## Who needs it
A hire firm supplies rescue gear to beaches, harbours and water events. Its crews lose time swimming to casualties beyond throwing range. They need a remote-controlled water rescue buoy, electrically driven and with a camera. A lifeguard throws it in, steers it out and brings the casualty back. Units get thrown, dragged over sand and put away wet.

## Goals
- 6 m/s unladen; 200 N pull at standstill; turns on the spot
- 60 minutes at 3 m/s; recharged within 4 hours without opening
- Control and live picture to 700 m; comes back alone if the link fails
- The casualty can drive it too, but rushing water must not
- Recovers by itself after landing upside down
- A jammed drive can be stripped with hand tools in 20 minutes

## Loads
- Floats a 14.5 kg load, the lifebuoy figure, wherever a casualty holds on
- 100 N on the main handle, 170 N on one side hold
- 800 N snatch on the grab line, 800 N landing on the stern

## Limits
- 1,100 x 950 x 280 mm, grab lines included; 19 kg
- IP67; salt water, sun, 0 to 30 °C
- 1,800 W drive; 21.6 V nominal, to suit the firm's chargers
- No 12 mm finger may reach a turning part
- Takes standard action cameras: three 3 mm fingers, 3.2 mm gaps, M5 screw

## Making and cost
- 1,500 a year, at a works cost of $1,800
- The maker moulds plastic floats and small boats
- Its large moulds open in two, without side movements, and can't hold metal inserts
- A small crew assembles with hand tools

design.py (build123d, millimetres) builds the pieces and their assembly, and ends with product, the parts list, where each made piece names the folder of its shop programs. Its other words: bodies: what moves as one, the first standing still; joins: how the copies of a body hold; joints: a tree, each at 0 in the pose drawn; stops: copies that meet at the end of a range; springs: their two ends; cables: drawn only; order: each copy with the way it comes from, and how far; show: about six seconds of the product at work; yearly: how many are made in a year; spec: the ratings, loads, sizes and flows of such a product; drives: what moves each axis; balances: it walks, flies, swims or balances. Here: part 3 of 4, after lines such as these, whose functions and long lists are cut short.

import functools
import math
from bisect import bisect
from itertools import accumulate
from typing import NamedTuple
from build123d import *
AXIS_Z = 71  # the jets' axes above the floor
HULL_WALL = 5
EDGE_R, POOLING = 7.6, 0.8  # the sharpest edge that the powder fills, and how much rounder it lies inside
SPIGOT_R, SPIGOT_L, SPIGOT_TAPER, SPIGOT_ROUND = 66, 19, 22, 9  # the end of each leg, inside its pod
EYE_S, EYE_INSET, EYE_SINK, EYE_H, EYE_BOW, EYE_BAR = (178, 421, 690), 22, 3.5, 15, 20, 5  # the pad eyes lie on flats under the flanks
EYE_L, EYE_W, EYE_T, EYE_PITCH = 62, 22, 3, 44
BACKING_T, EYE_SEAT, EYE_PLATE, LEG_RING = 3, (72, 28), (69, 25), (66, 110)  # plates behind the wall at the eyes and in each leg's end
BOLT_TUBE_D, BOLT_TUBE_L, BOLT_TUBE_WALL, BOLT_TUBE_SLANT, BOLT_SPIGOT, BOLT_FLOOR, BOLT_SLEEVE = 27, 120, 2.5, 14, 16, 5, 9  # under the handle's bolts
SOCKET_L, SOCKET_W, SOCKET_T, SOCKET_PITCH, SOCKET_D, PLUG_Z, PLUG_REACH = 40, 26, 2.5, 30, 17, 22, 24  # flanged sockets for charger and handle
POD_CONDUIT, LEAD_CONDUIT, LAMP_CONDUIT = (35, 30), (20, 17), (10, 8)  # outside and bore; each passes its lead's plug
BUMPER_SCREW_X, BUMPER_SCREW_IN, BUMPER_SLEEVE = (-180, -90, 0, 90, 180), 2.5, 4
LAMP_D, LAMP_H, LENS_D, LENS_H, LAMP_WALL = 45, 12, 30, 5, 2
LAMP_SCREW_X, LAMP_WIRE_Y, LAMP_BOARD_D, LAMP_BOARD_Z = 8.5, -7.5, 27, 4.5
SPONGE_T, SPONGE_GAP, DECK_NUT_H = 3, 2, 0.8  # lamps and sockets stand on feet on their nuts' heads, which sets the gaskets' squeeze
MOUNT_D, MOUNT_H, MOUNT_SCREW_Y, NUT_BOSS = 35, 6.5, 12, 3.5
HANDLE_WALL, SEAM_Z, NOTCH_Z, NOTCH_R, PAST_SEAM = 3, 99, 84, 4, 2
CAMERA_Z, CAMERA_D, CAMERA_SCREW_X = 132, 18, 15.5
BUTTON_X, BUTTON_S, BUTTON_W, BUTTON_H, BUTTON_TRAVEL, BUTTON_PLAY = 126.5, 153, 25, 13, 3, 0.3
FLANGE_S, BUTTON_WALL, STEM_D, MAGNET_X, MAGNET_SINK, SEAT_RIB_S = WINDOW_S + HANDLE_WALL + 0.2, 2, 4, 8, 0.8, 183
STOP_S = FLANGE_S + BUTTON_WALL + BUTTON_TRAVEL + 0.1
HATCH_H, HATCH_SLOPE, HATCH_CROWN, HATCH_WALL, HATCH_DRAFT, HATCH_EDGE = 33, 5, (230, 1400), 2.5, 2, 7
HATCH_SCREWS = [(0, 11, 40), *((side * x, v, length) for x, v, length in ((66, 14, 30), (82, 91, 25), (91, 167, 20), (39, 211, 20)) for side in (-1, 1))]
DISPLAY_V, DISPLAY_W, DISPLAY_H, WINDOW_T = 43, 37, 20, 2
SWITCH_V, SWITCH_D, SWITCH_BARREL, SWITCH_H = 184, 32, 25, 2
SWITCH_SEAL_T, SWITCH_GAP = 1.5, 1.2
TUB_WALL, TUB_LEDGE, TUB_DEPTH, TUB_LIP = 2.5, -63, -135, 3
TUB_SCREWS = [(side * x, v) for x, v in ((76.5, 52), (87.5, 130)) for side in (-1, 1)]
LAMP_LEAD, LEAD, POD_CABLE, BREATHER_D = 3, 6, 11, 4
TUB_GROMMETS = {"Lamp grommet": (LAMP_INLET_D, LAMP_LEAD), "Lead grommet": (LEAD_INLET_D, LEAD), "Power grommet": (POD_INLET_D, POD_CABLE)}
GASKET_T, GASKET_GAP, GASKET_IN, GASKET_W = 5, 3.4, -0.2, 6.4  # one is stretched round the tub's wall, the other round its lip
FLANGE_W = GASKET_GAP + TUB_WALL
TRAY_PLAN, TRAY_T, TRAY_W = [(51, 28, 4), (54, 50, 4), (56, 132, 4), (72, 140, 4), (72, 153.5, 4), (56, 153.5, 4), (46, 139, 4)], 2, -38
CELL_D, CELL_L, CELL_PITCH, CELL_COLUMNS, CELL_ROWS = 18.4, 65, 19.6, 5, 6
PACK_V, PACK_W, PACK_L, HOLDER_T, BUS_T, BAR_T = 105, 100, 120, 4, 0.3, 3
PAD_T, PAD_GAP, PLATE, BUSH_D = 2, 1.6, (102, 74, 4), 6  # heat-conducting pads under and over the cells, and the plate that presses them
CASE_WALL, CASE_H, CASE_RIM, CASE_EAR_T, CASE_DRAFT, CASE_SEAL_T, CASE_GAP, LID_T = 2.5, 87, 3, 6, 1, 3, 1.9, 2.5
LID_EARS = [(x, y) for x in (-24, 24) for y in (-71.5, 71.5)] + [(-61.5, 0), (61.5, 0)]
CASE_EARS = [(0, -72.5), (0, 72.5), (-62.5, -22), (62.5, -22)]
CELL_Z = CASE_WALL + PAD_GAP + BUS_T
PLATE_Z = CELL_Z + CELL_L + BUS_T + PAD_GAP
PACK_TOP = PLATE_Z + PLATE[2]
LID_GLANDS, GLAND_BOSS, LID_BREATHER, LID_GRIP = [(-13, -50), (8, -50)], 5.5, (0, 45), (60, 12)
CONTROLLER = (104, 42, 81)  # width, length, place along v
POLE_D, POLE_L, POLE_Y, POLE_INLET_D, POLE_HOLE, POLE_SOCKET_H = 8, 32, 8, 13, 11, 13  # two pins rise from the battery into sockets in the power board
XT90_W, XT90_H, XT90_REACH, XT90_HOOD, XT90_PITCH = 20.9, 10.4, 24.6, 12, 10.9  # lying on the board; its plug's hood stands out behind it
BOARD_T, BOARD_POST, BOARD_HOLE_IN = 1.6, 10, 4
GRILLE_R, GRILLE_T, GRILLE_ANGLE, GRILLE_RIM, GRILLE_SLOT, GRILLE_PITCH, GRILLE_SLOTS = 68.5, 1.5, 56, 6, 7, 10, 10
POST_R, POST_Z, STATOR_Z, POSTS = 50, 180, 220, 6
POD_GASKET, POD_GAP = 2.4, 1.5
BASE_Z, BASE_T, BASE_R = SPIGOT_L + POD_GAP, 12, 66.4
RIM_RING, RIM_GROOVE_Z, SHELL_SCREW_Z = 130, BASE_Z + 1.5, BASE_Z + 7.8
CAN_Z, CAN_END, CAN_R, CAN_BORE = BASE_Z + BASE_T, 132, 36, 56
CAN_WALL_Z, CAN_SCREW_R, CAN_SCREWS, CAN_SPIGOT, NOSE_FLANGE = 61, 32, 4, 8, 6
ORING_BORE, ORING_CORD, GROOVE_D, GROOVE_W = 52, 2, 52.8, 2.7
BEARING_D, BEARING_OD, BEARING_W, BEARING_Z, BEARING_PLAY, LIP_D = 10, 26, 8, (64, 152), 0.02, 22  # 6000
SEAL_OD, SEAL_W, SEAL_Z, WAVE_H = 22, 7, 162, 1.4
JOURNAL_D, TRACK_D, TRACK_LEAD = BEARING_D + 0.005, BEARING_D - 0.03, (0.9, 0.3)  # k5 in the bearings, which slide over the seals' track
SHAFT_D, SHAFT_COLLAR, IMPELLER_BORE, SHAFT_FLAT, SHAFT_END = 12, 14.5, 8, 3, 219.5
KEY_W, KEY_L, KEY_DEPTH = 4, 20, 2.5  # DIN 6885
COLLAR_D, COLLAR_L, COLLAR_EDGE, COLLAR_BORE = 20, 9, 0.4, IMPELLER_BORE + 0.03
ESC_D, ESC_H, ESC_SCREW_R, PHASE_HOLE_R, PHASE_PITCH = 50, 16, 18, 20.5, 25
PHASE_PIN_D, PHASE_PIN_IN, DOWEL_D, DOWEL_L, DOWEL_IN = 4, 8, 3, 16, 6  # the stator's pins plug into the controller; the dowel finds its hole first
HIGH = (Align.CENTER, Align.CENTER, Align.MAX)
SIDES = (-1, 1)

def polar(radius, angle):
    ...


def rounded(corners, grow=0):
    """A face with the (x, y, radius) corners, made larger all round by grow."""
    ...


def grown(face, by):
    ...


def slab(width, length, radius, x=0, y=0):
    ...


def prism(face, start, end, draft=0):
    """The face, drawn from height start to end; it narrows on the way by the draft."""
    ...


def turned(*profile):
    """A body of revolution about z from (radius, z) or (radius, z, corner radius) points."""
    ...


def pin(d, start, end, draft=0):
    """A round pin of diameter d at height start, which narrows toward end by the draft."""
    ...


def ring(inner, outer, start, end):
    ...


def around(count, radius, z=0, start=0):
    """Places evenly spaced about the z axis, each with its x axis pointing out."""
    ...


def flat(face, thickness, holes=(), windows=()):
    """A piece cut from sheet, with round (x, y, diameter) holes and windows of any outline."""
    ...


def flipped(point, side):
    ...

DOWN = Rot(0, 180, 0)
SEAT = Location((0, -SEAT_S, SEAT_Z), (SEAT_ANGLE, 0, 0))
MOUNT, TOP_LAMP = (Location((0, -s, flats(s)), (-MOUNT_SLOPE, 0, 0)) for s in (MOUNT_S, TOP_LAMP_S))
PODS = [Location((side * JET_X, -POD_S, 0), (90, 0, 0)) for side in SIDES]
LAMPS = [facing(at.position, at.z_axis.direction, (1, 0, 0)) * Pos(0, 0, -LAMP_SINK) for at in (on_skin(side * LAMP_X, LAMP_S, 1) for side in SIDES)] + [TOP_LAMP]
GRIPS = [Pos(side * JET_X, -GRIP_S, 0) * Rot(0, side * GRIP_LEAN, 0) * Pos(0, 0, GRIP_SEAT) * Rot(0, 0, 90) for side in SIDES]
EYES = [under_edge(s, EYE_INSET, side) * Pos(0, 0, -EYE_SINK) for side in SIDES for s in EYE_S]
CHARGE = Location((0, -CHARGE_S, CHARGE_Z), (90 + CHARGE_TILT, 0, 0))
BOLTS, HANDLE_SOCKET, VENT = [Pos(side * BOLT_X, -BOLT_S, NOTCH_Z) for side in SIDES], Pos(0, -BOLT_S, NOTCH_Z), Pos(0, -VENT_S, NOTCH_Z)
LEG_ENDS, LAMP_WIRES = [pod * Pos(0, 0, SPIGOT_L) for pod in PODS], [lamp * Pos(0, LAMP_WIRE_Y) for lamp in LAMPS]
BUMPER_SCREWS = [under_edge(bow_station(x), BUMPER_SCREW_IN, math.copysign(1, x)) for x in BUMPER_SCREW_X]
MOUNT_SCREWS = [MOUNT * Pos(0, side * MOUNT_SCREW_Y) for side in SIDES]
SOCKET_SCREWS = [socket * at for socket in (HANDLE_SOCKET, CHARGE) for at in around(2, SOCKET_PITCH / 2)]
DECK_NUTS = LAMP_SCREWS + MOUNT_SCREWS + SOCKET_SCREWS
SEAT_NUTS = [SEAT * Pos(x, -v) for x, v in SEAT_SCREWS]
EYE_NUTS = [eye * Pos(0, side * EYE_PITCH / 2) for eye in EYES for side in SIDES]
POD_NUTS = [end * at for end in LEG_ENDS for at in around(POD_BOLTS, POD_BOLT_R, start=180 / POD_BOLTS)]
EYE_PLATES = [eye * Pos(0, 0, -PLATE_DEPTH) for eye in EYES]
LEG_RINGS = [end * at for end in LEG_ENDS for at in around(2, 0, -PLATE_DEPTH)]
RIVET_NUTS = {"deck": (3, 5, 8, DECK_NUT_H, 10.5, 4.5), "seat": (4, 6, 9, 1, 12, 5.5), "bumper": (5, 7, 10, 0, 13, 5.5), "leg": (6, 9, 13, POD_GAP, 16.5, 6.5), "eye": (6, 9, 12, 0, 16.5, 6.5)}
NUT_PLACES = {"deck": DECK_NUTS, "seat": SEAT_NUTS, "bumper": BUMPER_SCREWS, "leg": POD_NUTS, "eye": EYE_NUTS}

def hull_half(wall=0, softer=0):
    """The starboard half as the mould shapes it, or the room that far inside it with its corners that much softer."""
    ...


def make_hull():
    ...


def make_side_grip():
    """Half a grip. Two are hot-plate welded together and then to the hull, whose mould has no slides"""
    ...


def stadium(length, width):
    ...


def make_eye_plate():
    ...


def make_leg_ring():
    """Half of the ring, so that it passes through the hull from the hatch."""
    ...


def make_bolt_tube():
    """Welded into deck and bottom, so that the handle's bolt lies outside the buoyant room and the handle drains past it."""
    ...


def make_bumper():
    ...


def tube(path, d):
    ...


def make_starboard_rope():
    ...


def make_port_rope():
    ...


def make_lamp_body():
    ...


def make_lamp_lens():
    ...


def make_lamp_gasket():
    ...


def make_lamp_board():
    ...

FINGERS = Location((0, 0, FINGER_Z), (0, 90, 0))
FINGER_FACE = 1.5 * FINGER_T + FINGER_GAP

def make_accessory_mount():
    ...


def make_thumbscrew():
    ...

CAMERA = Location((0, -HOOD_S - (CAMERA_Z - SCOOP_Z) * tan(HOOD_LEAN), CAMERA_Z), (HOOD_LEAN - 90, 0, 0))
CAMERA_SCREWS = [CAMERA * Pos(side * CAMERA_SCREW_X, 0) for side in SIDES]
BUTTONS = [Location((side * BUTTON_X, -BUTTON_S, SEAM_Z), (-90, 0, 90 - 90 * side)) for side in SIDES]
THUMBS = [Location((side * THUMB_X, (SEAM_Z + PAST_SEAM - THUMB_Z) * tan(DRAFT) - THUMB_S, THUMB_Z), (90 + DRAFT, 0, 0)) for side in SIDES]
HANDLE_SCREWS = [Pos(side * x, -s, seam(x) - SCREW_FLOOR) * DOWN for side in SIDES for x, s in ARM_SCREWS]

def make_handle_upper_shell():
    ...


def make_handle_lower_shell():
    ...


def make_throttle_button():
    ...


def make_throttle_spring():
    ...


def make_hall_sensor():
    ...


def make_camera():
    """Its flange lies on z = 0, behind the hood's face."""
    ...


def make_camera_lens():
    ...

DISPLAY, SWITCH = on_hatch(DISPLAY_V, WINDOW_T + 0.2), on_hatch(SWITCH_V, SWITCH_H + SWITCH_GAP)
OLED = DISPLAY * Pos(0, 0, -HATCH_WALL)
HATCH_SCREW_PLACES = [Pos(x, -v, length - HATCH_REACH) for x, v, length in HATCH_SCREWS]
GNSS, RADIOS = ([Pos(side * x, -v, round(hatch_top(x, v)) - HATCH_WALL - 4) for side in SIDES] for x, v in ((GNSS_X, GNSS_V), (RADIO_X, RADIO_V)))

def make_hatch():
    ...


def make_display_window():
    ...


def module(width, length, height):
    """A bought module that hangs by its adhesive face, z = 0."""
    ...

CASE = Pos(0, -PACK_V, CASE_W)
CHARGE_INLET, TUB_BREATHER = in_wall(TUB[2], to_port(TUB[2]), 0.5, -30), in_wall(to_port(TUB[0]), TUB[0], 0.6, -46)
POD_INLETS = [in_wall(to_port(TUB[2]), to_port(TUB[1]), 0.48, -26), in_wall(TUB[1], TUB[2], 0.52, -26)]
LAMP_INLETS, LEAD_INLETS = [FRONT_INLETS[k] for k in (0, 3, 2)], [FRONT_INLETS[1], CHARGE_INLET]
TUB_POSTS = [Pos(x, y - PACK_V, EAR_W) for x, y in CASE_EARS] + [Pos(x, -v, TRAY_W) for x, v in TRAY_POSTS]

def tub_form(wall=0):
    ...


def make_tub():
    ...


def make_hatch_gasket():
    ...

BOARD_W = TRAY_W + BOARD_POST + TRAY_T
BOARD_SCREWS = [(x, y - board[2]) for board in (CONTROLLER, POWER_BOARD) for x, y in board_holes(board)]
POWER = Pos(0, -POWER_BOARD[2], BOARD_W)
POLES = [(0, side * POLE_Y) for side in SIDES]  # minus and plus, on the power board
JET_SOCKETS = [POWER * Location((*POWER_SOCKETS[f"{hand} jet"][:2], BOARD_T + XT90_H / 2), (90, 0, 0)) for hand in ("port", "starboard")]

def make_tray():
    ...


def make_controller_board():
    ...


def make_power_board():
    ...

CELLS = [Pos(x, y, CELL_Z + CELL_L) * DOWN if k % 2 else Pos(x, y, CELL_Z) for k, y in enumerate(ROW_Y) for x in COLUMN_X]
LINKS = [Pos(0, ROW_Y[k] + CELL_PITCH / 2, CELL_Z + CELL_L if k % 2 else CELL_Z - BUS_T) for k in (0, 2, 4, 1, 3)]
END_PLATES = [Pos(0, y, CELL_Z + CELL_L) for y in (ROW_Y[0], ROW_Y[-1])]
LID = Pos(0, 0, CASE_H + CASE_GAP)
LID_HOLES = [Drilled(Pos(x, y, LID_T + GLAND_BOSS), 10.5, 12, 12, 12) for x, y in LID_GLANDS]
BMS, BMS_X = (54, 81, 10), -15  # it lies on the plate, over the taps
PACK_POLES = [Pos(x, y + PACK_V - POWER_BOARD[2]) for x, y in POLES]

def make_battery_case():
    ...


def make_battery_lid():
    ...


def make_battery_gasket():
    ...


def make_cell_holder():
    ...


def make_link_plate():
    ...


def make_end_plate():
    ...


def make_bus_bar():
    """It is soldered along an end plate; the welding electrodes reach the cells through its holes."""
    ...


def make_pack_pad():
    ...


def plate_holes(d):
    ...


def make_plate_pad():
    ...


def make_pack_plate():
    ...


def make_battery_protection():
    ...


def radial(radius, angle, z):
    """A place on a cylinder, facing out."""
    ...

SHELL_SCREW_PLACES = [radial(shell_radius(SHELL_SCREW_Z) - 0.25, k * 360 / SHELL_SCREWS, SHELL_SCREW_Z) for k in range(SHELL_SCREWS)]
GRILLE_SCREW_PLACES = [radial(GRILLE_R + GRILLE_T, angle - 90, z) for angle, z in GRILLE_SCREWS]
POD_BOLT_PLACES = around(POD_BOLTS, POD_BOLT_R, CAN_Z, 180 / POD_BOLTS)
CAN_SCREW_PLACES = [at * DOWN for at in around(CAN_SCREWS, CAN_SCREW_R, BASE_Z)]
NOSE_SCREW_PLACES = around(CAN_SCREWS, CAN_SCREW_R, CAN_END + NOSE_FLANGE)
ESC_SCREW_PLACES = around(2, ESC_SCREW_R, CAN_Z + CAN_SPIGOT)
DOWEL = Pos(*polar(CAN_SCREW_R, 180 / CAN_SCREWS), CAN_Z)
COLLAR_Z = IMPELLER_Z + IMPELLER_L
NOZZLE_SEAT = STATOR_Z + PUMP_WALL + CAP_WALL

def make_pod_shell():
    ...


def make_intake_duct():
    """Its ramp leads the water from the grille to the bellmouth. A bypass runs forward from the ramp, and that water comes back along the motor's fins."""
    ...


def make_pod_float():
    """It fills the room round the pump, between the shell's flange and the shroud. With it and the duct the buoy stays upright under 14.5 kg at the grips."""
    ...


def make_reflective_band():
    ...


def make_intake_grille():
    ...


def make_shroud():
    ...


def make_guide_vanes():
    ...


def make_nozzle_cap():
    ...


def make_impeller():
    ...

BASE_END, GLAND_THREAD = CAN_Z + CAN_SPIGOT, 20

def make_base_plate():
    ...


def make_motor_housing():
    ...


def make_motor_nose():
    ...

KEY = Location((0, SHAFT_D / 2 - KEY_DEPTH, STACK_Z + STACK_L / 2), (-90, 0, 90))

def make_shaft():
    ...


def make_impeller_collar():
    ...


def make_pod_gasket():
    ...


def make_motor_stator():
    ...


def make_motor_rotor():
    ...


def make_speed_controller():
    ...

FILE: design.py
# ---------------------------------------------------------------- conduits and foam
def spot(place, x=0, y=0, z=0):
    return (place * Pos(x, y, z)).position


def stations(*rows):
    return [Vector(x, -s, z) for x, s, z in rows]


FOAM_GAP, CONDUIT_SETBACK, CONDUIT_BEND = 1, 6, 1.5  # bends in diameters
POD_WAY, LAMP_WAY = stations((112, 540, 0), (200, 582, -10)), stations((66, 300, 66), (140, 330, 24))
# Each conduit: its size, its inlet in the tub, the corners between, its mouth in the hull's skin, and how far the first and last corner lie from the ends
CONDUITS = {
    **{f"{hand} conduit": (POD_CONDUIT, POD_INLETS[k], [flipped(p, SIDES[k]) for p in POD_WAY], LEG_ENDS[k], 24, 100) for k, hand in enumerate(("Port", "Starboard"))},
    **{f"{hand} lamp conduit": (LAMP_CONDUIT, LAMP_INLETS[k], [flipped(p, SIDES[k]) for p in LAMP_WAY], LAMP_WIRES[k], 22, 45) for k, hand in enumerate(("Port", "Starboard"))},
    "Top lamp conduit": (LAMP_CONDUIT, LAMP_INLETS[2], [], LAMP_WIRES[2], 14, 20),
    "Handle conduit": (LEAD_CONDUIT, LEAD_INLETS[0], stations((-12, 262, 36)), HANDLE_SOCKET, 32, 48),
    "Charge conduit": (LEAD_CONDUIT, CHARGE_INLET, [], CHARGE, 14, 22),
    "Vent conduit": (LAMP_CONDUIT, TUB_BREATHER, stations((14, 262, 8)), VENT, 20, 76)}


def conduit_path(name):
    (d, _), inlet, via, mouth, first, last = CONDUITS[name]
    with BuildLine() as path:
        FilletPolyline(*(spot(SEAT * inlet, z=-CONDUIT_SETBACK - z) for z in (0, first)), *via, spot(mouth, z=-last), mouth.position, radius=CONDUIT_BEND * d)
    return path.wire()


def conduit(name):
    (d, bore), path = CONDUITS[name][0], conduit_path(name)
    with BuildPart() as hose:
        with BuildSketch(Plane(path @ 0, z_dir=path % 0)):
            Circle(d / 2)
            Circle(bore / 2, mode=Mode.SUBTRACT)
        sweep(path=path)
    return hose.part


def pour_plug():
    """The only core of the pour. It shuts the hatch's opening and draws out through it; a pin, drawn back inside it first, holds and stops each conduit's inner end."""
    return [SEAT * tub_form(-FOAM_GAP), *(SEAT * inlet * pin(d + 2, 0, -CONDUIT_SETBACK - 0.2) for (d, _), inlet, *_ in CONDUITS.values())]


def make_foam_core():
    """Poured round the plug, and round the conduits, tubes, plates and nuts, which all stay in."""
    nuts = [at * pin(hole + 0.4, -1, -length - NUT_END - 1) for kind, (_, hole, _, _, length, _) in RIVET_NUTS.items() for at in NUT_PLACES[kind] if at.position.X > -1]
    plates = [at * prism(stadium(EYE_PLATE[0] + 1, EYE_PLATE[1] + 1), -0.5, BACKING_T) for at in EYE_PLATES[len(EYE_S):]] + [LEG_RINGS[2] * ring(LEG_RING[0] - 1, LEG_RING[1] + 1, -0.5, BACKING_T)]
    with BuildPart() as foam:
        add(hull_half(HULL_WALL + FOAM_GAP, POOLING + FOAM_GAP))  # it fills the hull and backs its wall; drawn just clear of it
        for rooms in (plates, nuts, BOLTS[1] * pin(BOLT_TUBE_D + 0.4, 0, -BOLT_TUBE_L - HULL_WALL)):
            add(rooms, mode=Mode.SUBTRACT)
        mirror(about=Plane.YZ)
        for rooms in ([tube(conduit_path(name), d + 0.4) for name, ((d, _), *_) in CONDUITS.items()], pour_plug()):
            add(rooms, mode=Mode.SUBTRACT)
    return foam.part


# ---------------------------------------------------------------- standard parts
def hexagon(across, start, end):
    with BuildPart() as solid:
        with BuildSketch(Plane.XY.offset(start)):
            RegularPolygon(across / 2, 6, major_radius=False)
        extrude(amount=end - start)
    return solid.part

def screw(d, length, head, key, top, deep):
    """A socket screw; head lists its (radius, z) corners from the shank up."""
    with BuildPart() as solid:
        add(turned((0, -length), (d * 0.39, -length), (d / 2, d * 0.12 - length), *head, (0, top)))
        add(hexagon(key, top - deep, top + 1), mode=Mode.SUBTRACT)
    return solid.part


def cap_screw(d, length):  # ISO 4762
    r, key = {3: (2.75, 2.5), 4: (3.5, 3), 6: (5, 5)}[d]
    return screw(d, length, [(d / 2, 0), (r, 0), (r, d * 0.9), (r - d / 10, d)], key, d, d * 0.55)


def button_screw(d, length):  # ISO 7380
    r, high, key = {3: (2.85, 1.65, 2), 4: (3.8, 2.2, 2.5), 6: (5.25, 3.3, 4)}[d]
    return screw(d, length, [(d / 2, 0), (r, 0), (r, high * 0.15), (r * 0.75, high * 0.8, r), (r * 0.42, high)], key, high, high * 0.6)


def countersunk_screw(d, length):  # ISO 10642
    return screw(d, length, [(d / 2, -0.62 * d), (1.12 * d, 0)], {3: 2, 4: 2.5, 5: 3}[d], 0, d * 0.4)


def set_screw(d, length):  # ISO 4026
    return screw(d, length, [(d / 2, 0)], d / 2, 0, 2.3)


def tapping_screw(length):
    with BuildPart() as solid:
        add(turned((0, -length), (0.3, -length), (1.45, 2.3 - length), (1.45, 0), (2.75, 0), (2.75, 1.4), (1.8, 2.4), (0, 2.4)))
        with Locations((0, 0, 2.4)):
            for size in ((2.8, 0.6), (0.6, 2.8)):
                Box(*size, 2.6, mode=Mode.SUBTRACT)
    return solid.part


def nut(d, across, start, end, crown=None):
    with BuildPart() as solid:
        add([hexagon(across, start, end), *([crown] if crown else [])])
        add(pin(d, min(start, end) - 1, max(start, end) + 2), mode=Mode.SUBTRACT)
    return solid.part


def insert(d, length):
    return ring(d, d + 1, -length, 0)


NUT_END, NUT_RIBS = 4.5, 12  # the closed end and a seal under the head keep water out; that seal and the fold behind the wall are left off


def rivet_nut(kind):
    """Its ribs bite into wall and backing plate."""
    d, hole, head, high, length, thread = RIVET_NUTS[kind]
    r, end = hole / 2 - 0.03, -length - NUT_END
    collar = [(r, 0), (head / 2, 0), (head / 2, high)] if high else [(r, r - head / 2), (head / 2, 0)]
    with BuildPart() as solid:
        add(turned((d / 2, end + 1), (0, end + 1), (0, end), (r, end, 0.6), *collar, (d * 0.6, high), (d * 0.6, thread - length), (d / 2, thread - length)))
        with Locations((0, 0, -2)), PolarLocations(r, NUT_RIBS):
            Box(0.4, 0.4, length - thread - 2, (0, 0, 45), HIGH, mode=Mode.SUBTRACT)
    return solid.part


def gland(d, thread=8):
    """Its sealing ring and its insert are drawn as one with it."""
    across, high, bore = {12: (15, 22, 6.5), 20: (25, 27, POD_CABLE + 0.5)}[d]
    with BuildPart() as solid:
        add([hexagon(across, 0, 3.5), turned((0, -thread), (d / 2, -thread), (d / 2, 0), (across * 0.4, 0), (across * 0.4, 5.5), (across * 0.55, 5.5), (across * 0.55, high - 6, 3), (across * 0.4, high), (0, high))])
        add(pin(bore, -thread - 1, high + 1), mode=Mode.SUBTRACT)
    return solid.part


def vent():
    """Its soft stem is larger than the conduit's bore, and its membrane lies under the cap."""
    r = LAMP_CONDUIT[1] / 2 + 0.7
    return turned((2, -10), (r - 1.2, -10), (r, -8), (r, 0), (7, 0), (7, 6, 2), (0, 6), (0, 2), (2, 2))


def push_button(barrel, head, high, knob, proud, panel):
    """Body, button and nut of a sealed panel button; the panel's face is z = 0."""
    body = turned((0, -15), (barrel / 2 - 1, -15), (barrel / 2 - 1, -10), (barrel / 2, -10), (barrel / 2, 0), (head / 2, 0), (head / 2, high, 0.8), (knob / 2 + 0.1, high), (knob / 2 + 0.1, high - 4.1), (0, high - 4.1))
    button = turned((0, high - 2.5), (knob / 2, high - 2.5), (knob / 2, high + proud, 0.5), (0, high + proud))
    return body, button, nut(barrel, barrel + 2, -panel, -panel - 3)


def pad_eye():
    with BuildPart() as eye:
        add(flat(stadium(EYE_L, EYE_W), EYE_T, [(0, side * EYE_PITCH / 2, 6.4) for side in SIDES]))
        with BuildLine(Plane.YZ) as bow:
            FilletPolyline((-EYE_BOW / 2, 1), (-EYE_BOW / 2, EYE_H), (EYE_BOW / 2, EYE_H), (EYE_BOW / 2, 1), radius=6)
        add(tube(bow.wire(), EYE_BAR))
    return eye.part


def bearing_rings():
    """The inner ring, with its row of balls drawn as one, and the outer ring with its seals."""
    inner, outer, w = BEARING_D / 2, BEARING_OD / 2, BEARING_W
    return (turned((inner, 0), (7.55, 0), (7.55, 2), (10.5, 2, 1.9), (10.5, w - 2, 1.9), (7.55, w - 2), (7.55, w), (inner, w)),
            turned((7.85, 0), (outer, 0, 0.3), (outer, w, 0.3), (7.85, w), (7.85, w - 1.95), (10.55, w - 1.95, 1.95), (10.55, 1.95, 1.95), (7.85, 1.95)))


def lip_seal():
    r, outer, w = TRACK_D / 2, SEAL_OD / 2, SEAL_W
    return turned((outer - 0.4, 0), (outer, 0.7), (outer, w - 0.7), (outer - 0.4, w), (outer - 1.6, w), (outer - 1.6, 2), (r + 2.1, 2), (r + 2.6, w - 1.2), (r + 1.6, w - 0.4), (r, w - 2), (r + 1.3, 1.6), (r, 0.6), (r, 0.3), (r + 1.6, 0))


def wave_washer():
    wave = (WAVE_H - 0.3) / 2
    rims = [Edge.make_spline([(*polar(r, a), wave + polar(wave, 3 * a)[0]) for a in range(0, 360, 10)], periodic=True) for r in (10.7, 12.8)]
    with BuildPart() as washer:
        extrude(Face.make_surface_from_curves(*rims), amount=0.3, dir=(0, 0, 1))
    return washer.part


def parallel_key():
    with BuildPart() as key:
        with BuildSketch():
            SlotOverall(KEY_L, KEY_W)
        extrude(amount=KEY_W)
    return key.part


def o_ring(bore):
    with BuildPart() as solid:
        Torus((bore + ORING_CORD) / 2, ORING_CORD / 2)
    return solid.part


def cell():
    r = CELL_D / 2
    return turned((0, 0), (r - 0.4, 0), (r, 0.5), (r, CELL_L - 1.7), (r - 0.4, CELL_L - 1.2), (3.3, CELL_L - 1.2), (3.3, CELL_L), (0, CELL_L))


def grommet(hole, bore, w):
    """Its waist is larger than its hole, and a cone leads its barb through the wall w; a thin one has smaller lips."""
    r, lip = hole / 2, min((hole - bore) / 9, 1)
    return turned((bore / 2, 2), (r + 2 * lip, 2, 0.8), (r + 2 * lip, 0), (r + 0.6 * lip, 0), (r + 0.6 * lip, -w), (r + 1.4 * lip, -w), (r - 0.4, -w - 2), (bore / 2, -w - 2))


SOCKET_FACE = SPONGE_GAP + SOCKET_T
SOCKET_RIM, CAP_GAP = SOCKET_FACE + 8, 1.2


def socket_flange(start, thickness, holes, bore=()):
    return flat(stadium(SOCKET_L, SOCKET_W), thickness, [(0, side * SOCKET_PITCH / 2, holes) for side in SIDES] + [(0, 0, d) for d in bore]).moved(Location((0, 0, start), (0, 0, 90)))


def flanged_socket():
    """The hull's skin is z = 0; its back lies in the conduit's mouth."""
    r, back = SOCKET_D / 2, LEAD_CONDUIT[1] / 2 - 0.7
    with BuildPart() as socket:
        add(socket_flange(SPONGE_GAP, SOCKET_T, 3.4))
        add(turned((0, -10), (back, -10), (back, SOCKET_FACE), (r, SOCKET_FACE), (r, SOCKET_RIM), (r - 2, SOCKET_RIM), (r - 2, SOCKET_FACE + 1), (0, SOCKET_FACE + 1)))
        with PolarLocations(SOCKET_PITCH / 2, 2):
            add(ring(3.4, 7, DECK_NUT_H, SPONGE_GAP))
    return socket.part


def socket_cap():
    """It is screwed home on the flange, which sets the squeeze of its seal on the socket's rim."""
    r, floor = SOCKET_D / 2, SOCKET_RIM + CAP_GAP
    return turned((r, SOCKET_FACE), (r + 2, SOCKET_FACE), (r + 2, floor + 2, 1), (0, floor + 2), (0, floor), (r, floor))


def cap_seal():
    return ring(SOCKET_D - 4, SOCKET_D - 0.4, SOCKET_RIM - 0.15, SOCKET_RIM + CAP_GAP + 0.15)


def angled_plug():
    with BuildPart() as plug:
        add([socket_cap(), turned((0, SOCKET_FACE + 2), (SOCKET_D / 2 - 2.1, SOCKET_FACE + 2), (SOCKET_D / 2 - 2.1, SOCKET_RIM + 2), (7, SOCKET_RIM + 2), (7, PLUG_Z + 6.5, 4), (0, PLUG_Z + 6.5))])
        add(Location((0, 0, PLUG_Z), (0, 90, 0)) * pin(11, 0, PLUG_REACH, 3))
    return plug.part


def xt90_pair():
    """Socket and plug; z runs from the socket's solder pins toward the lead. The rounded side is minus."""
    nose = rounded([(x, y, 3.5 * (x > 0) + 0.3) for x, y in ((-9.2, -4), (9.2, -4), (9.2, 4), (-9.2, 4))])
    with BuildPart() as socket:
        add(prism(slab(XT90_W, XT90_H, 0.5), -2.5, XT90_REACH))
        add(prism(nose, XT90_REACH - 10, XT90_REACH), mode=Mode.SUBTRACT)
        add([Location((side * XT90_PITCH / 2, 0, 0), (90, 0, 0)) * pin(3.6, 0, XT90_H / 2 + BOARD_T + 1) for side in SIDES])
    with BuildPart() as plug:
        add([prism(grown(nose, 0.02), XT90_REACH - 10, XT90_REACH), prism(slab(XT90_W, XT90_H, 2), XT90_REACH, XT90_REACH + XT90_HOOD)])
    return socket.part, plug.part


def dowel_pin():  # ISO 2338
    r = DOWEL_D / 2
    return turned((0, 0), (r - 0.3, 0), (r, 0.3), (r, DOWEL_L - 0.3), (r - 0.3, DOWEL_L), (0, DOWEL_L))


def battery_pin():
    r = POLE_D / 2
    return screw(5, 8, [(2.5, 0), (r, 0), (r, POLE_L - 1.5), (r - 0.8, POLE_L)], 4, POLE_L, 4)


def pole_socket():
    """It is soldered through the board, whose underside is z = 0."""
    r, seat = POLE_D / 2, POLE_HOLE / 2 - 0.03
    return turned((r + 0.8, -1), (seat, -1), (seat, BOARD_T), (seat + 1, BOARD_T), (seat + 1, POLE_SOCKET_H - 1), (r, POLE_SOCKET_H - 1), (r, 0.5))


# ---------------------------------------------------------------- assembly
def afloat(*frames):
    """Every place of a chain of frames, or of lists of them, in the product's frame."""
    places = [Pos(0, 0, AXIS_Z)]
    for frame in frames:
        places = [a * b for a in places for b in (frame if isinstance(frame, list) else [frame])]
    return places


def up(z):
    return Pos(0, 0, z)


HULL = up(AXIS_Z)
BUMPER_SEAT = BUMPER_SLEEVE + 2.95  # the screw's cone bears on the sleeve
BOLT_SEAT = -HULL_WALL - BOLT_FLOOR  # bolt, washer, sleeve and insert clamp steel on steel
LAMP_SEATS, SPONGE = [lamp * up(SPONGE_GAP) for lamp in LAMPS], up((SPONGE_GAP - SPONGE_T) / 2)
GRILLE_INSERTS = [at * up(-GRILLE_T) for at in GRILLE_SCREW_PLACES]
THUMB_UNIT, SWITCH_UNIT = (12, 18, 3, 10, 2.5, HANDLE_WALL), (SWITCH_BARREL, SWITCH_D, SWITCH_H, SWITCH_BARREL - 3, 0.4, HATCH_WALL + SWITCH_GAP)

if __name__ == "__main__":
    grip, lamp_gasket, lamp_body, lamp_board, lens = make_side_grip(), make_lamp_gasket(), make_lamp_body(), make_lamp_board(), make_lamp_lens()
    eye, eye_plate, leg_ring, bolt_tube, nuts = pad_eye(), make_eye_plate(), make_leg_ring(), make_bolt_tube(), {kind: rivet_nut(kind) for kind in RIVET_NUTS}
    hull_socket, socket_seal, (jet_socket, jet_plug), battery_socket = flanged_socket(), socket_flange(0, SPONGE_T, 8.2, [LEAD_CONDUIT[1]]), xt90_pair(), pole_socket()
    throttle, spring, magnet, hall = make_throttle_button(), make_throttle_spring(), pin(6, 0, 3), make_hall_sensor()
    thumb_body, thumb_button, thumb_nut = push_button(*THUMB_UNIT)
    switch_body, switch_button, switch_nut = push_button(*SWITCH_UNIT)
    hatch_gasket, holder, link, end_plate, bus_bar, battery_cell = make_hatch_gasket(), make_cell_holder(), make_link_plate(), make_end_plate(), make_bus_bar(), cell()
    pod_gasket, base, housing, nose, shaft, collar = make_pod_gasket(), make_base_plate(), make_motor_housing(), make_motor_nose(), make_shaft(), make_impeller_collar()
    shell, band, grille, shroud, vanes, cap, impeller = make_pod_shell(), make_reflective_band(), make_intake_grille(), make_shroud(), make_guide_vanes(), make_nozzle_cap(), make_impeller()
    motor_stator, motor_rotor, controller, key, seal, washer, oring = make_motor_stator(), make_motor_rotor(), make_speed_controller(), parallel_key(), lip_seal(), wave_washer(), o_ring(ORING_BORE)
    inner_ring, outer_ring = bearing_rings()
    duct, pod_float, dowel, insert4, short_insert, insert6 = make_intake_duct(), make_pod_float(), dowel_pin(), insert(4, 8), insert(4, 5), insert(6, 12)
    small_gland, large_gland, antenna, pole, pole_grommet = gland(12), gland(20), module(25, 25, 8), battery_pin(), grommet(POLE_INLET_D, POLE_D, LID_T)
    lamp_grommet, lead_grommet, power_grommet = (grommet(hole, lead, TUB_WALL) for hole, lead in TUB_GROMMETS.values())
    rim_ring, sleeve, bolt_sleeve, breather = o_ring(RIM_RING), ring(5.3, 7, 0, BUMPER_SLEEVE), ring(6.4, BOLT_SLEEVE, BOLT_SEAT, SEAM_Z - NOTCH_Z), pin(12, 0, 0.3)
    board_screw, tray_screw, case_screw, bumper_screw = button_screw(3, 6), button_screw(4, 8), button_screw(4, 12), countersunk_screw(5, 20)
    hatch_screws = {length: button_screw(4, length) for _, _, length in HATCH_SCREWS}
    lamp_screw, deck_screw, eye_screw, short_screw = button_screw(3, 20), button_screw(3, 16), button_screw(6, 20), tapping_screw(9.5)
    grille_screw, camera_screw, shell_screw, housing_screw = button_screw(4, 6), countersunk_screw(3, 8), countersunk_screw(4, 12), countersunk_screw(4, 20)
    handle_bolt, pod_bolt, nose_screw, nozzle_screw, esc_screw, grub = cap_screw(6, 35), cap_screw(6, 30), cap_screw(4, 16), cap_screw(4, 55), cap_screw(3, 25), set_screw(4, 6)
    bush, bolt_washer, standoff = ring(2, BUSH_D, 0, PLATE[2]), ring(6.4, 18, 0, 1.6), nut(3, 5.5, 0, BOARD_POST)
    dome_nut = hexagon(8, 0, 4) + turned((0, 4), (3.8, 4), (3.8, 10, 3.6), (0, 10)) - pin(5, -1, 7)
    assembly = Compound(children=[
        HULL * make_hull(),  # Hull-1
        HULL * make_foam_core(),  # Foam core-1
        HULL * conduit("Port conduit"),  # Port conduit-1
        HULL * conduit("Starboard conduit"),  # Starboard conduit-1
        HULL * conduit("Port lamp conduit"),  # Port lamp conduit-1
        HULL * conduit("Starboard lamp conduit"),  # Starboard lamp conduit-1
        HULL * conduit("Top lamp conduit"),  # Top lamp conduit-1
        HULL * conduit("Handle conduit"),  # Handle conduit-1
        HULL * conduit("Charge conduit"),  # Charge conduit-1
        HULL * conduit("Vent conduit"),  # Vent conduit-1
        *[place * bolt_tube for place in afloat(BOLTS)],  # Bolt tube
        *[place * grip for place in afloat(GRIPS, around(2, 0))],  # Side grip
        HULL * make_bumper(),  # Bumper-1
        *[place * nuts["bumper"] for place in afloat(BUMPER_SCREWS)],  # Bumper nut
        *[place * sleeve for place in afloat(BUMPER_SCREWS)],  # Bumper sleeve
        *[place * bumper_screw for place in afloat(BUMPER_SCREWS, up(BUMPER_SEAT))],  # Bumper screw
        *[place * eye_plate for place in afloat(EYE_PLATES)],  # Eye plate
        *[place * nuts["eye"] for place in afloat(EYE_NUTS)],  # Eye nut
        *[place * eye for place in afloat(EYES)],  # Pad eye
        *[place * eye_screw for place in afloat(EYE_NUTS, up(EYE_T))],  # Eye screw
        HULL * make_port_rope(),  # Port rope-1
        HULL * make_starboard_rope(),  # Starboard rope-1
        HULL * VENT * vent(),  # Vent-1
        *[place * nuts["deck"] for place in afloat(DECK_NUTS)],  # Deck nut
        HULL * HANDLE_SOCKET * SPONGE * socket_seal,  # Handle socket seal-1
        HULL * HANDLE_SOCKET * hull_socket,  # Handle socket-1
        HULL * HANDLE_SOCKET * angled_plug(),  # Handle plug-1
        HULL * HANDLE_SOCKET * cap_seal(),  # Handle plug seal-1
        HULL * CHARGE * SPONGE * socket_seal,  # Charging socket seal-1
        HULL * CHARGE * hull_socket,  # Charging socket-1
        HULL * CHARGE * socket_cap(),  # Charging cap-1
        HULL * CHARGE * cap_seal(),  # Charging cap seal-1
        *[place * deck_screw for place in afloat(SOCKET_SCREWS, up(SOCKET_FACE))],  # Socket screw
        *[place * lamp_gasket for place in afloat(LAMPS, SPONGE)],  # Lamp gasket
        HULL * LAMP_SEATS[0] * lamp_body,  # Port lamp body-1
        HULL * LAMP_SEATS[1] * lamp_body,  # Starboard lamp body-1
        HULL * LAMP_SEATS[2] * lamp_body,  # Top lamp body-1
        *[place * lamp_board for place in afloat(LAMP_SEATS, up(LAMP_BOARD_Z))],  # Lamp board
        *[place * lamp_screw for place in afloat(LAMP_SEATS, around(2, LAMP_SCREW_X, LAMP_BOARD_Z + 1))],  # Lamp screw
        HULL * LAMP_SEATS[0] * up(LAMP_H - 2) * lens,  # Port lens-1
        HULL * LAMP_SEATS[1] * up(LAMP_H - 2) * lens,  # Starboard lens-1
        HULL * LAMP_SEATS[2] * up(LAMP_H - 2) * lens,  # Top lens-1
        HULL * MOUNT * make_accessory_mount(),  # Accessory mount-1
        *[place * deck_screw for place in afloat(MOUNT_SCREWS, up(MOUNT_H - 1))],  # Mount screw
        HULL * MOUNT * FINGERS * up(FINGER_FACE) * make_thumbscrew(),  # Thumbscrew-1
        HULL * MOUNT * FINGERS * up(-FINGER_FACE) * DOWN * dome_nut,  # Dome nut-1
        HULL * make_handle_upper_shell(),  # Handle upper shell-1
        HULL * make_handle_lower_shell(),  # Handle lower shell-1
        *[place * short_screw for place in afloat(HANDLE_SCREWS)],  # Handle screw
        *[place * insert6 for place in afloat(BOLTS, up(SEAM_Z - NOTCH_Z) * DOWN)],  # Handle insert
        *[place * bolt_sleeve for place in afloat(BOLTS)],  # Handle sleeve
        *[place * bolt_washer for place in afloat(BOLTS, up(BOLT_SEAT) * DOWN)],  # Handle washer
        *[place * handle_bolt for place in afloat(BOLTS, up(BOLT_SEAT - 1.6) * DOWN)],  # Handle bolt
        HULL * CAMERA * up(-HANDLE_WALL) * make_camera(),  # Camera-1
        HULL * CAMERA * up(-HANDLE_WALL) * make_camera_lens(),  # Camera lens-1
        *[place * camera_screw for place in afloat(CAMERA_SCREWS)],  # Camera screw
        *[place * throttle for place in afloat(BUTTONS)],  # Throttle button
        *[place * magnet for place in afloat(BUTTONS, Pos(-MAGNET_X, 0, BUTTON_S - FLANGE_S - BUTTON_WALL + MAGNET_SINK))],  # Throttle magnet
        *[place * spring for place in afloat(BUTTONS, up(BUTTON_S - SEAT_RIB_S))],  # Throttle spring
        *[place * hall for place in afloat(BUTTONS, Pos(-MAGNET_X, 0, BUTTON_S - STOP_S - 2.05))],  # Hall sensor
        *[place * thumb_body for place in afloat(THUMBS)],  # Thumb switch
        *[place * thumb_button for place in afloat(THUMBS)],  # Thumb button
        *[place * thumb_nut for place in afloat(THUMBS)],  # Thumb switch nut
        *[place * nuts["seat"] for place in afloat(SEAT_NUTS)],  # Seat nut
        *[place * hatch_gasket for place in afloat(SEAT, [up(w + (GASKET_GAP - GASKET_T) / 2) for w in (0, FLANGE_W)])],  # Hatch gasket
        HULL * SEAT * make_tub(),  # Tub-1
        *[place * hatch_screws[20] for place in afloat(SEAT, [Pos(x, -v, FLANGE_W) for x, v in TUB_SCREWS])],  # Tub screw
        *[place * insert4 for place in afloat(SEAT, TUB_POSTS)],  # Tub insert
        *[place * lamp_grommet for place in afloat(SEAT, LAMP_INLETS)],  # Lamp grommet
        *[place * lead_grommet for place in afloat(SEAT, LEAD_INLETS)],  # Lead grommet
        *[place * power_grommet for place in afloat(SEAT, POD_INLETS)],  # Power grommet
        *[place * breather for place in afloat(SEAT, [TUB_BREATHER, CASE * LID * Pos(*LID_BREATHER, LID_T)])],  # Breather
        HULL * SEAT * CASE * make_battery_case(),  # Battery case-1
        HULL * SEAT * CASE * up(CASE_WALL + (PAD_GAP - PAD_T) / 2) * make_pack_pad(),  # Pack pad-1
        *[place * holder for place in afloat(SEAT, CASE, [up(CELL_Z + 1), up(CELL_Z + CELL_L - HOLDER_T - 2)])],  # Cell holder
        *[place * battery_cell for place in afloat(SEAT, CASE, CELLS)],  # Cell
        *[place * link for place in afloat(SEAT, CASE, LINKS)],  # Link plate
        *[place * end_plate for place in afloat(SEAT, CASE, END_PLATES)],  # End plate
        *[place * bus_bar for place in afloat(SEAT, CASE, END_PLATES, up(BUS_T))],  # Bus bar
        HULL * SEAT * CASE * up(PLATE_Z - (PAD_GAP + PAD_T) / 2) * make_plate_pad(),  # Plate pad-1
        HULL * SEAT * CASE * up(PLATE_Z) * make_pack_plate(),  # Pack plate-1
        *[place * bush for place in afloat(SEAT, CASE, [Pos(x, y, PLATE_Z) for x, y, _ in plate_holes(BUSH_D)])],  # Lead bush
        HULL * SEAT * CASE * up(PACK_TOP) * make_battery_protection(),  # Battery protection-1
        *[place * pole for place in afloat(SEAT, CASE, PACK_POLES, up(PACK_TOP + BMS[2]))],  # Battery pin
        HULL * SEAT * CASE * up(CASE_H + (CASE_GAP - CASE_SEAL_T) / 2) * make_battery_gasket(),  # Battery gasket-1
        HULL * SEAT * CASE * LID * make_battery_lid(),  # Battery lid-1
        *[place * small_gland for place in afloat(SEAT, CASE, LID, [hole.at for hole in LID_HOLES])],  # Battery gland
        *[place * pole_grommet for place in afloat(SEAT, CASE, LID, PACK_POLES, up(LID_T))],  # Pin grommet
        *[place * case_screw for place in afloat(SEAT, CASE, LID, [Pos(x, y, LID_T) for x, y in LID_EARS])],  # Lid screw
        *[place * case_screw for place in afloat(SEAT, CASE, [Pos(x, y, CASE_H) for x, y in CASE_EARS])],  # Battery screw
        HULL * SEAT * up(TRAY_W) * make_tray(),  # Tray-1
        *[place * tray_screw for place in afloat(SEAT, TUB_POSTS[len(CASE_EARS):], up(TRAY_T))],  # Tray screw
        *[place * standoff for place in afloat(SEAT, [Pos(x, y, TRAY_W + TRAY_T) for x, y in BOARD_SCREWS])],  # Standoff
        *[place * board_screw for place in afloat(SEAT, [Pos(x, y, TRAY_W) * DOWN for x, y in BOARD_SCREWS])],  # Standoff screw
        HULL * SEAT * Pos(0, -CONTROLLER[2], BOARD_W) * make_controller_board(),  # Controller board-1
        HULL * SEAT * POWER * make_power_board(),  # Power board-1
        *[place * battery_socket for place in afloat(SEAT, POWER, [Pos(x, y) for x, y in POLES])],  # Battery socket
        *[place * jet_socket for place in afloat(SEAT, JET_SOCKETS)],  # Jet socket
        *[place * jet_plug for place in afloat(SEAT, JET_SOCKETS)],  # Jet plug
        *[place * board_screw for place in afloat(SEAT, [Pos(x, y, BOARD_W + BOARD_T) for x, y in BOARD_SCREWS])],  # Board screw
        HULL * SEAT * make_hatch(),  # Hatch-1
        HULL * SEAT * DISPLAY * make_display_window(),  # Display window-1
        HULL * SEAT * OLED * module(DISPLAY_W + 1, DISPLAY_H + 4, 4),  # Display-1
        *[place * antenna for place in afloat(SEAT, GNSS)],  # Positioning antenna
        HULL * SEAT * RADIOS[0] * module(20, 28, 5),  # Receiver-1
        HULL * SEAT * RADIOS[1] * module(26, 28, 7),  # Video transmitter-1
        HULL * SEAT * SWITCH * up((SWITCH_GAP - SWITCH_SEAL_T) / 2) * ring(SWITCH_BARREL, SWITCH_D, 0, SWITCH_SEAL_T),  # Power switch seal-1
        HULL * SEAT * SWITCH * up(SWITCH_GAP) * switch_body,  # Power switch-1
        HULL * SEAT * SWITCH * up(SWITCH_GAP) * switch_button,  # Power button-1
        HULL * SEAT * SWITCH * up(SWITCH_GAP) * switch_nut,  # Power switch nut-1
        HULL * SEAT * HATCH_SCREW_PLACES[0] * hatch_screws[40],  # Hatch screw 40-1
        *[place * hatch_screws[30] for place in afloat(SEAT, HATCH_SCREW_PLACES[1:3])],  # Hatch screw 30
        *[place * hatch_screws[25] for place in afloat(SEAT, HATCH_SCREW_PLACES[3:5])],  # Hatch screw 25
        *[place * hatch_screws[20] for place in afloat(SEAT, HATCH_SCREW_PLACES[5:])],  # Hatch screw 20
        *[place * leg_ring for place in afloat(LEG_RINGS)],  # Leg ring
        *[place * nuts["leg"] for place in afloat(POD_NUTS)],  # Leg nut
        *[place * pod_gasket for place in afloat(PODS, up(SPIGOT_L + (POD_GAP - POD_GASKET) / 2))],  # Pod gasket
        *[place * base for place in afloat(PODS)],  # Base plate
        *[place * dowel for place in afloat(PODS, DOWEL, up(-DOWEL_IN))],  # Dowel
        *[place * large_gland for place in afloat(PODS, up(BASE_Z) * DOWN)],  # Pod gland
        *[place * pod_bolt for place in afloat(PODS, POD_BOLT_PLACES)],  # Pod bolt
        *[place * controller for place in afloat(PODS, up(CAN_Z + CAN_SPIGOT))],  # Speed controller
        *[place * esc_screw for place in afloat(PODS, ESC_SCREW_PLACES, up(ESC_H))],  # Controller screw
        *[place * oring for place in afloat(PODS, [up(CAN_Z + CAN_SPIGOT / 2), up(CAN_END - CAN_SPIGOT / 2)])],  # O-ring
        *[place * rim_ring for place in afloat(PODS, up(RIM_GROOVE_Z + GROOVE_W / 2))],  # Shell seal
        *[place * housing for place in afloat(PODS)],  # Motor housing
        *[place * housing_screw for place in afloat(PODS, CAN_SCREW_PLACES)],  # Housing screw
        *[place * motor_stator for place in afloat(PODS)],  # Motor stator

        *[place * motor_rotor for place in afloat(PODS)],  # Motor rotor
        *[place * shaft for place in afloat(PODS)],  # Shaft
        *[place * key for place in afloat(PODS, KEY)],  # Rotor key
        *[place * inner_ring for place in afloat(PODS, [up(z) for z in BEARING_Z])],  # Bearing inner ring
        *[place * outer_ring for place in afloat(PODS, [up(z) for z in BEARING_Z])],  # Bearing outer ring
        *[place * washer for place in afloat(PODS, up(BEARING_Z[1] + BEARING_W))],  # Wave washer
        *[place * nose for place in afloat(PODS)],  # Motor nose
        *[place * seal for place in afloat(PODS, [up(SEAL_Z), up(SEAL_Z + SEAL_W)])],  # Shaft seal
        *[place * nose_screw for place in afloat(PODS, NOSE_SCREW_PLACES)],  # Nose screw
        *[place * shell for place in afloat(PODS)],  # Pod shell
        *[place * duct for place in afloat(PODS)],  # Intake duct
        *[place * pod_float for place in afloat(PODS)],  # Pod float
        *[place * insert4 for place in afloat(PODS, around(POSTS, POST_R, POST_Z))],  # Shell insert
        *[place * shell_screw for place in afloat(PODS, SHELL_SCREW_PLACES)],  # Shell screw
        *[place * band for place in afloat(PODS)],  # Reflective band
        *[place * grille for place in afloat(PODS)],  # Intake grille
        *[place * grille_screw for place in afloat(PODS, GRILLE_SCREW_PLACES)],  # Grille screw
        *[place * short_insert for place in afloat(PODS, GRILLE_INSERTS)],  # Grille insert
        *[place * impeller for place in afloat(PODS)],  # Impeller
        *[place * collar for place in afloat(PODS)],  # Impeller collar
        *[place * grub for place in afloat(PODS, [radial(r + 6, angle, COLLAR_Z + COLLAR_L / 2) for r, angle in ((SHAFT_FLAT, 90), (IMPELLER_BORE / 2, 270))])],  # Set screw
        *[place * shroud for place in afloat(PODS)],  # Shroud
        *[place * vanes for place in afloat(PODS)],  # Guide vanes
        *[place * cap for place in afloat(PODS)],  # Nozzle cap
        *[place * nozzle_screw for place in afloat(PODS, around(POSTS, POST_R, NOZZLE_SEAT))],  # Nozzle screw
    ])


# ---------------------------------------------------------------- product
def xyz(vector):
    return [round(v, 3) for v in vector]


def point(place, x=0, y=0, z=0):
    return xyz(spot(HULL * place, x, y, z))


def way(place, x=0, y=0, z=1):
    return xyz(spot(place, x, y, z) - place.position)


def copies(name, count, group=0):
    return [f"{name}-{group * count + k + 1}" for k in range(count)]


def made(folder, material, finish, **more):
    return {"folder": folder, "material": material, "finish": finish, **more}


def bought(name, material, finish, grams, **more):
    return {"bought": name, "material": material, "finish": finish, "grams": grams, **more}


def standard(name):
    return {"bought": name, "finish": "stainless steel"}


def thread(male, d, pitch, start, end, at=Pos()):
    return {"male": male, "d": d, "pitch": pitch, "from": xyz(spot(at, z=start)), "to": xyz(spot(at, z=end))}


def blind_nut(kind, pitch, grams):
    d, _, _, high, length, threaded = RIVET_NUTS[kind]
    return bought(f"blind rivet nut M{d}, ribbed, sealed {'flat' if high else 'countersunk'} head, closed end, grip {HULL_WALL + BACKING_T * (d == 6)}, stainless A4", STAINLESS, "stainless steel", grams,
                  threads=[thread(False, d, pitch, threaded - length, 1 - length - NUT_END)])


def button_unit(names, sold_as, unit, finish, grams):
    barrel, panel = unit[0], unit[-1]
    return {names[0]: bought(sold_as, "PA6", finish, grams, threads=[thread(True, barrel, 1, 0, -10)]), names[1]: bought(sold_as, "PA6", finish, grams / 6),
            names[2]: bought(sold_as, "PA6", "black plastic", grams / 6, threads=[thread(False, barrel, 1, -panel, -panel - 3)])}


def put(names, place=Pos(), travel=40, x=0, y=0, z=1):
    return {"put": [names] if isinstance(names, str) else names, "from": way(place, x, y, z), "travel": travel}


def each(name, places, travel=25, first=1):
    return [put(f"{name}-{first + k}", place, travel) for k, place in enumerate(places)]


def group(name, *steps):
    return {"group": name, "steps": list(steps)}


ORANGE, GREY, NYLON, ALUMINIUM, STAINLESS = "#f4772a plastic", "#b4b4b6 plastic", "PA6-GF30", "aluminium 6061-T6", "stainless steel 316"
HANDS = ("port", "starboard")
MOTOR = "frameless brushless motor 56 x 35, 21.6 V 900 W, 10000 rpm"
CAMERA_UNIT = "sealed wide-angle camera, 5 V 0.6 W, IP68"
CHARGE_UNIT = "flanged charging socket with gasket and tethered screw cap, 2 pins, 30 V 10 A, IP68"
HANDLE_UNIT = "flanged socket with gasket and angled screw plug, 10 pins, 30 V 2 A, IP68"
SWITCH_SOLD = "magnetic reed power switch 25 mm with panel seal, latching, 0.5 A, IP68"
SHEET, SOCKET_THREAD = "aluminium 5052-H32", (SOCKET_D, 1, SOCKET_RIM, SOCKET_FACE)
BEARING = "deep-groove ball bearing 6000-2RS, 10 x 26 x 8, stainless"
ROPE = "polyester rope 9 mm, knotted"
PIECES = {
    "Hull": made("hull", "LDPE", ORANGE),  # hull and grips are of UV-stable LLDPE
    "Side grip": made("side_grip", "LDPE", ORANGE),
    "Bolt tube": made("bolt_tube", "LDPE", ORANGE),
    "Eye plate": made("eye_plate", SHEET, "aluminium"),
    "Leg ring": made("leg_ring", SHEET, "aluminium"),
    "Bumper": made("bumper", "rubber EPDM", "black rubber"),
    "Lamp gasket": made("lamp_gasket", "foam", "black rubber"),  # the gaskets of lamps, hatch and battery are of closed-cell silicone sponge
    "Port lamp body": made("lamp_body", "PC", "#55181a plastic"),
    "Starboard lamp body": made("lamp_body", "PC", "#17452a plastic"),
    "Top lamp body": made("lamp_body", "PC", "#9c9c9e plastic"),
    "Port lens": made("lamp_lens", "PC", "#8a2a2e plastic"),
    "Starboard lens": made("lamp_lens", "PC", "#2c8a4c plastic"),
    "Top lens": made("lamp_lens", "PC", "#dedede plastic"),
    "Lamp board": made("lamp_board", "FR4", "white plastic"),
    "Accessory mount": made("accessory_mount", NYLON, "black plastic"),
    "Handle upper shell": made("handle_upper_shell", NYLON, GREY),
    "Handle lower shell": made("handle_lower_shell", NYLON, GREY),
    "Throttle button": made("throttle_button", "ASA", "#c4203a plastic"),
    "Throttle spring": made("throttle_spring", "stainless steel 304", "stainless steel"),
    "Hatch": made("hatch", "ASA", GREY),
    "Display window": made("display_window", "acrylic", "#17171a plastic"),
    "Hatch gasket": made("hatch_gasket", "foam", "black rubber"),
    "Tub": made("tub", "ABS", "#3a3c40 plastic"),
    "Tray": made("tray", SHEET, "aluminium"),
    "Controller board": made("controller_board", "FR4", "green plastic"),
    "Power board": made("power_board", "FR4", "green plastic"),
    "Battery case": made("battery_case", "aluminium A380", "aluminium"),
    "Battery lid": made("battery_lid", "PC-ABS V0", "black plastic"),
    "Battery gasket": made("battery_gasket", "foam", "#b8503c rubber"),
    "Pack pad": made("pack_pad", "silicone", "#6f8fb4 rubber"),  # both pads are of insulating gap filler, 3 W/mK
    "Plate pad": made("plate_pad", "silicone", "#6f8fb4 rubber"),
    "Pack plate": made("pack_plate", SHEET, "aluminium"),
    "Bus bar": made("bus_bar", "copper", "copper"),
    "Cell holder": made("cell_holder", "PC-ABS V0", "black plastic"),
    "Link plate": made("link_plate", "steel DC01", "bright steel"),  # both plates are cut from strip that is sold nickel-plated
    "End plate": made("end_plate", "steel DC01", "bright steel"),
    "Pod gasket": made("pod_gasket", "foam", "black rubber"),  # closed-cell EPDM sponge
    "Base plate": made("base_plate", ALUMINIUM, "anodised aluminium"),
    "Motor housing": made("motor_housing", ALUMINIUM, "anodised aluminium"),
    "Motor nose": made("motor_nose", ALUMINIUM, "anodised aluminium"),
    "Shaft": made("shaft", STAINLESS, "chrome"),
    "Impeller collar": made("impeller_collar", STAINLESS, "stainless steel"),
    "Pod shell": made("pod_shell", NYLON, GREY),
    "Intake duct": made("intake_duct", "foam", "#3a3c40 plastic"),  # duct and float are of closed-cell EPP
    "Pod float": made("pod_float", "foam", "#3a3c40 plastic"),
    "Intake grille": made("intake_grille", STAINLESS, "stainless steel"),
    "Impeller": made("impeller", NYLON, "black plastic"),
    "Shroud": made("shroud", NYLON, GREY),
    "Guide vanes": made("guide_vanes", NYLON, GREY),
    "Nozzle cap": made("nozzle_cap", NYLON, GREY),
    "Foam core": bought("two-part polyurethane resin, foamed rigid and closed-cell to 48 kg/m3", "resin", "#e6d9a8 plastic", 1670),
    **{name: bought(f"flexible conduit {d} x {bore}, LDPE", "LDPE", "black plastic", round(0.92e-3 * math.pi * (d * d - bore * bore) / 4 * conduit_path(name).length, 1), flexible=True)
       for name, ((d, bore), *_) in CONDUITS.items()},
    "Port rope": bought(ROPE, "fabric", ORANGE, 60),  # braided polyester; each knot is drawn as one body
    "Starboard rope": bought(ROPE, "fabric", ORANGE, 60),
    "Reflective band": bought("self-adhesive reflective tape, 50 wide", "PVC", "white plastic", 6, flexible=True),
    "Pad eye": bought(f"oblong pad eye {EYE_L} x {EYE_W}, bow {EYE_BAR}, two 6.4 holes, stainless A4", STAINLESS, "stainless steel", 34),
    **{name: bought(f"slit sealing grommet with cable grip, IP67, for a {hole} mm hole and a {lead} mm cable, 2.5 mm panel", "rubber EPDM", "black rubber", grams)
       for (name, (hole, lead)), grams in zip(TUB_GROMMETS.items(), (0.6, 1.7, 3.6))},
    "Lead bush": bought("silicone bush 2 x 6 x 4, for a balancing lead", "silicone", "white rubber", 0.1),
    "Pin grommet": bought(f"sealing grommet, IP67, for a {POLE_INLET_D} mm hole and an {POLE_D} mm pin, 2.5 mm panel", "rubber EPDM", "black rubber", 0.6),
    "Pod gland": bought("cable gland M20 x 1.5 with sealing ring, cable 7 to 13, IP68", "PA6", "black plastic", 13, threads=[thread(True, GLAND_THREAD, 1.5, 0, -8)]),
    "Vent": bought("push-in membrane vent with a sealing stem, for an 8 mm bore, IP68", "rubber EPDM", "black rubber", 1.4),
    "Breather": bought("self-adhesive membrane vent patch, 12 across, IP68", "PET", "white plastic", 0.05),  # a PTFE membrane on an adhesive polyester backing
    "Bumper sleeve": bought("spacer sleeve 5.3 x 7 x 4, stainless A4", STAINLESS, "stainless steel", 0.5),
    "Handle sleeve": bought("spacer sleeve 6.4 x 9 x 25, stainless A4", STAINLESS, "stainless steel", 6.2),
    **{f"{name} socket": bought(unit, "PA6", "black plastic", 9, threads=[thread(True, *SOCKET_THREAD)]) for name, unit in (("Charging", CHARGE_UNIT), ("Handle", HANDLE_UNIT))},
    **{f"{name} socket seal": bought(unit, "foam", "black rubber", 0.5) for name, unit in (("Charging", CHARGE_UNIT), ("Handle", HANDLE_UNIT))},
    **{f"{name} seal": bought(unit, "rubber EPDM", "black rubber", 0.15) for name, unit in (("Charging cap", CHARGE_UNIT), ("Handle plug", HANDLE_UNIT))},
    "Charging cap": bought(CHARGE_UNIT, "PA6", "black plastic", 2, threads=[thread(False, *SOCKET_THREAD)]),
    "Handle plug": bought(HANDLE_UNIT, "PA6", "black plastic", 8, threads=[thread(False, *SOCKET_THREAD)]),
    "Battery pin": bought("contact pin 8 mm with M5 stud, 150 A, silver-plated copper", "copper", "chrome", 15, threads=[thread(True, 5, 0.8, 0, -8)]),
    "Battery socket": bought("board socket for an 8 mm pin, 150 A, silver-plated copper", "copper", "chrome", 8),
    "Jet socket": bought("angled board connector XT90PW, 90 A", "PA6", "yellow plastic", 9),
    "Jet plug": bought("cable plug XT90 with hood, 90 A", "PA6", "yellow plastic", 9),
    "Thumbscrew": bought("action-camera thumbscrew M5", "PA6", "black plastic", 7, threads=[thread(True, 5, 0.8, -8, -21)]),
    "Camera": bought(CAMERA_UNIT, ALUMINIUM, "#3a3a3e plastic", 22, threads=[thread(False, 3, 0.5, 0, -6, Pos(side * CAMERA_SCREW_X, 0)) for side in SIDES]),
    "Camera lens": bought(CAMERA_UNIT, "glass", "#0a0a14 plastic", 0.4),
    "Hall sensor": bought("potted linear Hall sensor, 3.3 V 6 mA", "PA6", "black plastic", 1),
    **button_unit(("Thumb switch", "Thumb button", "Thumb switch nut"), "sealed push button 12 mm, momentary, 2 A, potted back with leads, IP68", THUMB_UNIT, "black plastic", 4),
    **button_unit(("Power switch", "Power button", "Power switch nut"), SWITCH_SOLD, SWITCH_UNIT, "#a9a9ab plastic", 12),
    "Power switch seal": bought(SWITCH_SOLD, "rubber EPDM", "black rubber", 0.5),
    "Display": bought("OLED display module 128 x 64, 3.3 V 0.1 W", "glass", "black plastic", 5),
    "Positioning antenna": bought("GPS and BeiDou receiver with patch antenna 25 x 25, 5 V 0.2 W", "FR4", "#d8cdb4 plastic", 14),
    "Receiver": bought("radio control receiver module 2.4 GHz, 5 V 0.3 W", "FR4", "#20242c plastic", 5),
    "Video transmitter": bought("video transmitter module 5.8 GHz, 5 V 1.5 W", "FR4", "aluminium", 9),
    "Battery protection": bought("battery protection module 6S 21.6 V 150 A on an aluminium base, with balancer, cell thermistor, 150 A fuse, MOSFET main switch and a switched charge port", "FR4", "aluminium", 110,
                                 threads=[thread(False, 5, 0.8, BMS[2], 1, at) for at in PACK_POLES]),
    "Speed controller": bought("brushless speed controller 21.6 V 80 A, reversible, with a set current limit and 4 mm phase sockets, potted", ALUMINIUM, "#26304a plastic", 70),
    "Motor stator": bought(MOTOR, "electrical steel M270-35A", "copper", 420),
    "Motor rotor": bought(MOTOR, "steel C45", "blackened steel", 150),
    "Cell": bought("lithium-ion cell 18650, 3.6 V 2.5 Ah 35 A, 14 milliohm, in a nickel-plated steel can", "steel DC01", "#3f8f5a plastic", 45),
    "Bearing inner ring": bought(BEARING, "stainless steel 420", "bright steel", 8), "Bearing outer ring": bought(BEARING, "stainless steel 420", "bright steel", 11),
    "Rotor key": bought("parallel key DIN6885 A 4 x 4 x 20, steel C45", "steel C45", "bright steel", 2.4),
    "Wave washer": bought("wave spring washer for bearing 6000, 25.6 x 21.4 x 0.3, 40 N", "spring steel", "bright steel", 0.4, flexible=True),
    "Shaft seal": bought("rotary shaft seal 10 x 22 x 7, type AS, FKM", "rubber FKM", "#5a3a2a rubber", 4.6),
    "Standoff": bought("threaded spacer M3 x 10, brass", "brass", "brass", 1.7, threads=[thread(False, 3, 0.5, 0, BOARD_POST)]),
    "Handle washer": bought("large washer ISO 7093 M6 x 18, stainless A4", STAINLESS, "stainless steel", 2.8),
